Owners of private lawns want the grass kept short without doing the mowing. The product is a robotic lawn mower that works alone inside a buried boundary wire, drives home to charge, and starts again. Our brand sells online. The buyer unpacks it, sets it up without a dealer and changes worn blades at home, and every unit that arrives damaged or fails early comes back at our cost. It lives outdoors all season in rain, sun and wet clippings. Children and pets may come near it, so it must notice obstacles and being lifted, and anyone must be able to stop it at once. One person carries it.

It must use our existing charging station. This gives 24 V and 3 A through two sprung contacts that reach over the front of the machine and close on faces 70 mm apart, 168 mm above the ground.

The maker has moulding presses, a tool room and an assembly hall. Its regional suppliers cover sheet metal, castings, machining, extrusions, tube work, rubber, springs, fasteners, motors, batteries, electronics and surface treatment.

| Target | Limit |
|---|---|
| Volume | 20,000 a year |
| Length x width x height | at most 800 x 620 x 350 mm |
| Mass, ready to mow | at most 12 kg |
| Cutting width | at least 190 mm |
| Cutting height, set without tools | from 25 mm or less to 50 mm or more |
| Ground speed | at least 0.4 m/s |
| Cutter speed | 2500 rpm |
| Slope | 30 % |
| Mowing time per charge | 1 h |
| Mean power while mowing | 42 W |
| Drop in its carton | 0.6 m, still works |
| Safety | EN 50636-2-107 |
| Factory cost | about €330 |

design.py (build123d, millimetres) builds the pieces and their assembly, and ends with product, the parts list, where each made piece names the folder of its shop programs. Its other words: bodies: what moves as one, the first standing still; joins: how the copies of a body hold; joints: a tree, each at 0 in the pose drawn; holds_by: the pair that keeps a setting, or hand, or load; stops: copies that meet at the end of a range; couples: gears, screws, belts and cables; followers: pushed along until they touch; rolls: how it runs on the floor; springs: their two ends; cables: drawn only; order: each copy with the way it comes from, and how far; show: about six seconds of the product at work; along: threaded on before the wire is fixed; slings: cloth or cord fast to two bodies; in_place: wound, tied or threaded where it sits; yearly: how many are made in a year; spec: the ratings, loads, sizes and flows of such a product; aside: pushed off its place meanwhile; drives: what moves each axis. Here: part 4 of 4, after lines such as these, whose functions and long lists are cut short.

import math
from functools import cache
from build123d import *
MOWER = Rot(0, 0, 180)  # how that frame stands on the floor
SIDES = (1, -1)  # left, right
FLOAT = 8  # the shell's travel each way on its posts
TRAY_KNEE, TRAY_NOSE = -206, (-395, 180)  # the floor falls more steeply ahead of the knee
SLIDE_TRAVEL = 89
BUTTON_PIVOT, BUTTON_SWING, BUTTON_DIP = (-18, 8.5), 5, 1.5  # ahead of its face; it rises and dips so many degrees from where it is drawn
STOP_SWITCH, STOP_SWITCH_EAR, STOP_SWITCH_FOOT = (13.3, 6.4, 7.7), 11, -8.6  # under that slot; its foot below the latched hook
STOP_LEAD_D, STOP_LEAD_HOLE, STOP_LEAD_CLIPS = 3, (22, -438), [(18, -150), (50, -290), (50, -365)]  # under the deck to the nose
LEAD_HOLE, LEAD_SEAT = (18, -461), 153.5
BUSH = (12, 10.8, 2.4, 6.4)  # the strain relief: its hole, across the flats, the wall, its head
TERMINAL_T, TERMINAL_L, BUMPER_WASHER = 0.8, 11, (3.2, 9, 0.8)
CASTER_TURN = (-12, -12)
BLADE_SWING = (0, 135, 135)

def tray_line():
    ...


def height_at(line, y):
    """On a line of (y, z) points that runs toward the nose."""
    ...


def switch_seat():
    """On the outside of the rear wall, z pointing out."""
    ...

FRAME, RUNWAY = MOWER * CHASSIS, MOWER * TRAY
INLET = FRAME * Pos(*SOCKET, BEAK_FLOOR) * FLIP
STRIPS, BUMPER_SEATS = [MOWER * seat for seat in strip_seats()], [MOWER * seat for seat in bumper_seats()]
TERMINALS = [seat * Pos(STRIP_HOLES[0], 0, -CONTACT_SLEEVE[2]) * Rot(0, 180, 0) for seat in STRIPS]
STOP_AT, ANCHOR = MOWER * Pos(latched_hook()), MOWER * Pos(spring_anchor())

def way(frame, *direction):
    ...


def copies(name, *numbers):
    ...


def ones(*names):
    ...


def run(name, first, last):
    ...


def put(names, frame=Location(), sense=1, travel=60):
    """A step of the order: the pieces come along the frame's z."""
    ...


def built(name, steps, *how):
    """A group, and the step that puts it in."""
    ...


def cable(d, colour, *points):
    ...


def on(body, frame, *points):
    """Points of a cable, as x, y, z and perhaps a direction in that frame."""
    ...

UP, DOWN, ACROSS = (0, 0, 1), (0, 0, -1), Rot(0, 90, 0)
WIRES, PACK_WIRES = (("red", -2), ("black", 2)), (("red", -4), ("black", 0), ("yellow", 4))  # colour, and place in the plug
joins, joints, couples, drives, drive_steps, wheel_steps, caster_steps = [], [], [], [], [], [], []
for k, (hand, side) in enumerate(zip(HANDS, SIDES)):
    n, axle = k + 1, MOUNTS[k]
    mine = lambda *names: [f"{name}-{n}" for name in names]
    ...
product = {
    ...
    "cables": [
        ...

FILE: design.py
        cable(STOP_LEAD_D, "grey", *on("shell", STOP_AT, (0, -STOP_SWITCH[1] / 2, STOP_SWITCH_FOOT + 3, (0, -1, 0))), *on("shell", MOWER, *((x, y, height_at(tray_line(), y) - 6) for x, y in (
            (12, -105), STOP_LEAD_CLIPS[0], (24, TRAY_KNEE), *STOP_LEAD_CLIPS[1:])), (44, -404, 162), (31, -428, 144), (*STOP_LEAD_HOLE, 150, UP), (*STOP_LEAD_HOLE, 164, UP), (20, -450, 172), (*LEAD_HOLE, LEAD_SEAT + BUSH[3], DOWN))),
        *(cable(1.8, colour, *on("shell", MOWER, (*LEAD_HOLE, LEAD_SEAT + BUSH[3], UP), *points), *on("shell", frame, (TERMINAL_L, 0, 1.7, (-1, 0, 0)))) for (colour, _), frame, points in zip(WIRES, TERMINALS, (
            [(15, -471, 167), (21, -487, 166)], [(8, -461, 169), (-12, -468, 168), (-21, -487, 166)]))),
    ],
    "order": [
        {"put": ones("Lower chassis")},
        put(["Main board-1", *run("Loop board", 1, 2)], FRAME, 1, 110), put(run("Board screw", 1, 10), FRAME, 1, 110),
        put(run("Guide rod", 1, 2), FRAME),
        put(ones("Bellows"), FRAME, -1, 90),
        *built("cutter", [
            {"put": ones("Motor cup")}, put(ones("Motor O-ring"), FRAME, 1, 130), put(ones("Blade motor", "Blade rotor"), FRAME, 1, 130), put(run("Blade motor screw", 1, 3), FRAME, -1),
            put(ones("Height screw"), FRAME), put(run("Cross pin", 1, 2), ACROSS)], FRAME, 1, 170),
        {"put": ones("Lower bellows tie"), "in_place": "tied"},
        *drive_steps,
        put(ones("Main switch"), FRAME * switch_seat()),
        {"put": ones("Switch nut"), "path": [way(FRAME * switch_seat(), 0, 0, -17.2), way(FRAME, 0, 0, 90)]},
        put(ones("Switch cap"), FRAME, -1), put(ones("Cap screw"), FRAME, -1),
        put(ones("Charge socket"), INLET), put(ones("Socket nut"), INLET, -1),
        put(run("Battery pack", 1, 2), FRAME, 1, 130),
        *built("clamp", [{"put": ones("Battery clamp")}, put(ones("Battery pad"), FRAME, -1, 80)], FRAME, 1, 130), put(run("Clamp screw", 1, 2), FRAME, 1, 130),
        put(ones("Rim seal"), FRAME),
        *built("lid", [
            {"put": ones("Upper chassis")}, put(run("Post insert", 1, 4), FRAME, 1, 80), put(ones("Vent"), FRAME),
            put(["Stop board-1", *run("Hall board", 1, 2)], FRAME, -1, 100), put(run("Hall board screw", 1, 6), FRAME, -1, 100), put(ones("Panel gasket"), FRAME),
            *built("keyboard", [
                {"put": ones("Keypad panel")}, put(ones("Keypad", "Keypad window"), FRAME), *built("display", [{"put": ones("Display board")}, put(ones("Display"), FRAME)], FRAME, -1),
                put(run("Display board screw", 1, 4), FRAME, -1)], FRAME),
            put(run("Keypad screw", 1, 4), FRAME)], FRAME, 1, 120),
        put(ones("Rear handle"), FRAME, 1, 170), put(run("Rim screw", 1, 14), FRAME, 1, 110),
        *(put(ones(name), FRAME) for name in ("Buffer ring", "O-ring", "Height knob", "Knob screw")),
        *caster_steps, *wheel_steps,
        *built("disc", [
            {"put": ones("Blade disc")}, put(run("Blade insert", 1, 3), FRAME, -1), put(ones("Disc hub"), FRAME), put(run("Disc screw", 1, 3), FRAME, -1), put(["Hub washer-3"], FRAME),
            put(run("Blade", 1, 3), FRAME, -1), put(run("Blade screw", 1, 3), FRAME, -1)], FRAME, -1),  # the blade screws go in with thread lock
        *built("plate", [
            {"put": ones("Plate housing")}, put(["Bearing outer ring-9", "Bearing inner ring-9"], FRAME, -1), put(ones("Skid plate"), FRAME, -1), put(ones("Plate cap"), FRAME, -1),
            put(run("Plate screw", 1, 4), FRAME, -1)], FRAME, -1),
        put(ones("Spindle washer"), FRAME, -1), put(ones("Spindle screw"), FRAME, -1),
        *(put([f"Post {name}-{n}" for name in ("foot", "rubber", "head")], FRAME, 1, 90) for n in range(1, 5)),
        *built("shell", [
            {"put": ones("Shell")}, put(copies("Magnet", 1, 2, 4), Location(), -1, 240), put(ones("Strain relief")),
            put(ones("Stop switch", "Stop plunger"), Location(), -1, 240), put(run("Stop switch screw", 1, 2), Location(), -1, 240),
            {"put": ones("Bumper"), "from": way(MOWER, 0, -1, 0), "travel": 200}, *(put(copies(name, n), seat) for n, seat in enumerate(BUMPER_SEATS, 1) for name in ("Bumper washer", "Bumper screw")),
            *built("nose", [{"put": ones("Nose cover")}, *(step for n, seat in enumerate(STRIPS, 1) for step in (
                put(copies("Contact sleeve", n), seat), put(copies("Charging strip", n), seat), put(copies("Strip screw", 2 * n - 1, 2 * n), seat),
                *({"put": names, "path": [way(seat, 0, 0, -10), [0, 0, -60]]} for names in (copies("Ring terminal", n), copies("Strip nut", 2 * n - 1, 2 * n)))))], Location(), 1, 80),
            put(run("Nose screw", 1, 2), Location(), -1, 150), put(ones("Hatch spring"), RUNWAY), put(ones("Spring washer")), put(ones("Spring screw")),
            *built("keypad hatch", [
                {"put": ones("Keypad hatch")}, put(["Magnet-3"], RUNWAY, -1), put(ones("Button spring"), RUNWAY), put(ones("Stop button"), RUNWAY),
                *(put(copies("Button pin", n), MOWER * ACROSS, side) for n, side in enumerate(SIDES, 1))], RUNWAY, 1, 80),
            put(ones("Left panel", "Right panel"), RUNWAY, 1, 80), put(run("Panel screw", 1, 4), RUNWAY, -1, 240)], Location(), 1, 280),
        *(put(run(name, 1, 2), FRAME, 1, 120) for name in ("Post washer", "Post screw", "Lift sleeve", "Lift washer", "Lift screw")),
        *built("height hatch", [
            {"put": ones("Height hatch")}, put(["Magnet-5"], Location(), -1), put(ones("Hatch stay"), Location(), -1), {"put": ["Stay screw-2"], "path": [[0, 0, -9.6], [30, 0, 0], [0, 0, -60]]},
            put(ones("Hinge block")), put(ones("Hinge pin"), ACROSS)], Location(), 1, 130),
        {**put(["Stay screw-1"], Location(), 1, 40), "aside": {name: [0, 0, 120] for name in ("Height hatch-1", "Magnet-5", "Stay screw-2")}},  # with the hatch swung open
        put(ones("Charge plug"), INLET, 1, 90),
    ],
    "show": [
        {"move": {"keypad hatch": SLIDE_TRAVEL, "height knob": 720}, "seconds": 1},
        {"move": {"stop button": BUTTON_SWING, "left swivel": 180 - CASTER_TURN[0], "right swivel": 180 - CASTER_TURN[1], "blade disc": -720, **{f"blade {n}": -swing for n, swing in enumerate(BLADE_SWING, 1)}}, "seconds": 1},
        {"move": {"roll": 700, "blade disc": -3600}, "seconds": 2.6, "steady": True},
        {"move": {"shell": FLOAT, "blade disc": -3960}, "seconds": 0.4},
        {"move": {"roll": 400, "shell": 0, "left swivel": 0, "right swivel": 0, "blade disc": -5040}, "seconds": 1.2},
    ],
    "spec": {"size": [550, 710, 300], "grams": 10900, "volts": 18, "watts": 42, "run_hours": 1, "use": "outdoor", "rpm": 2500},
}
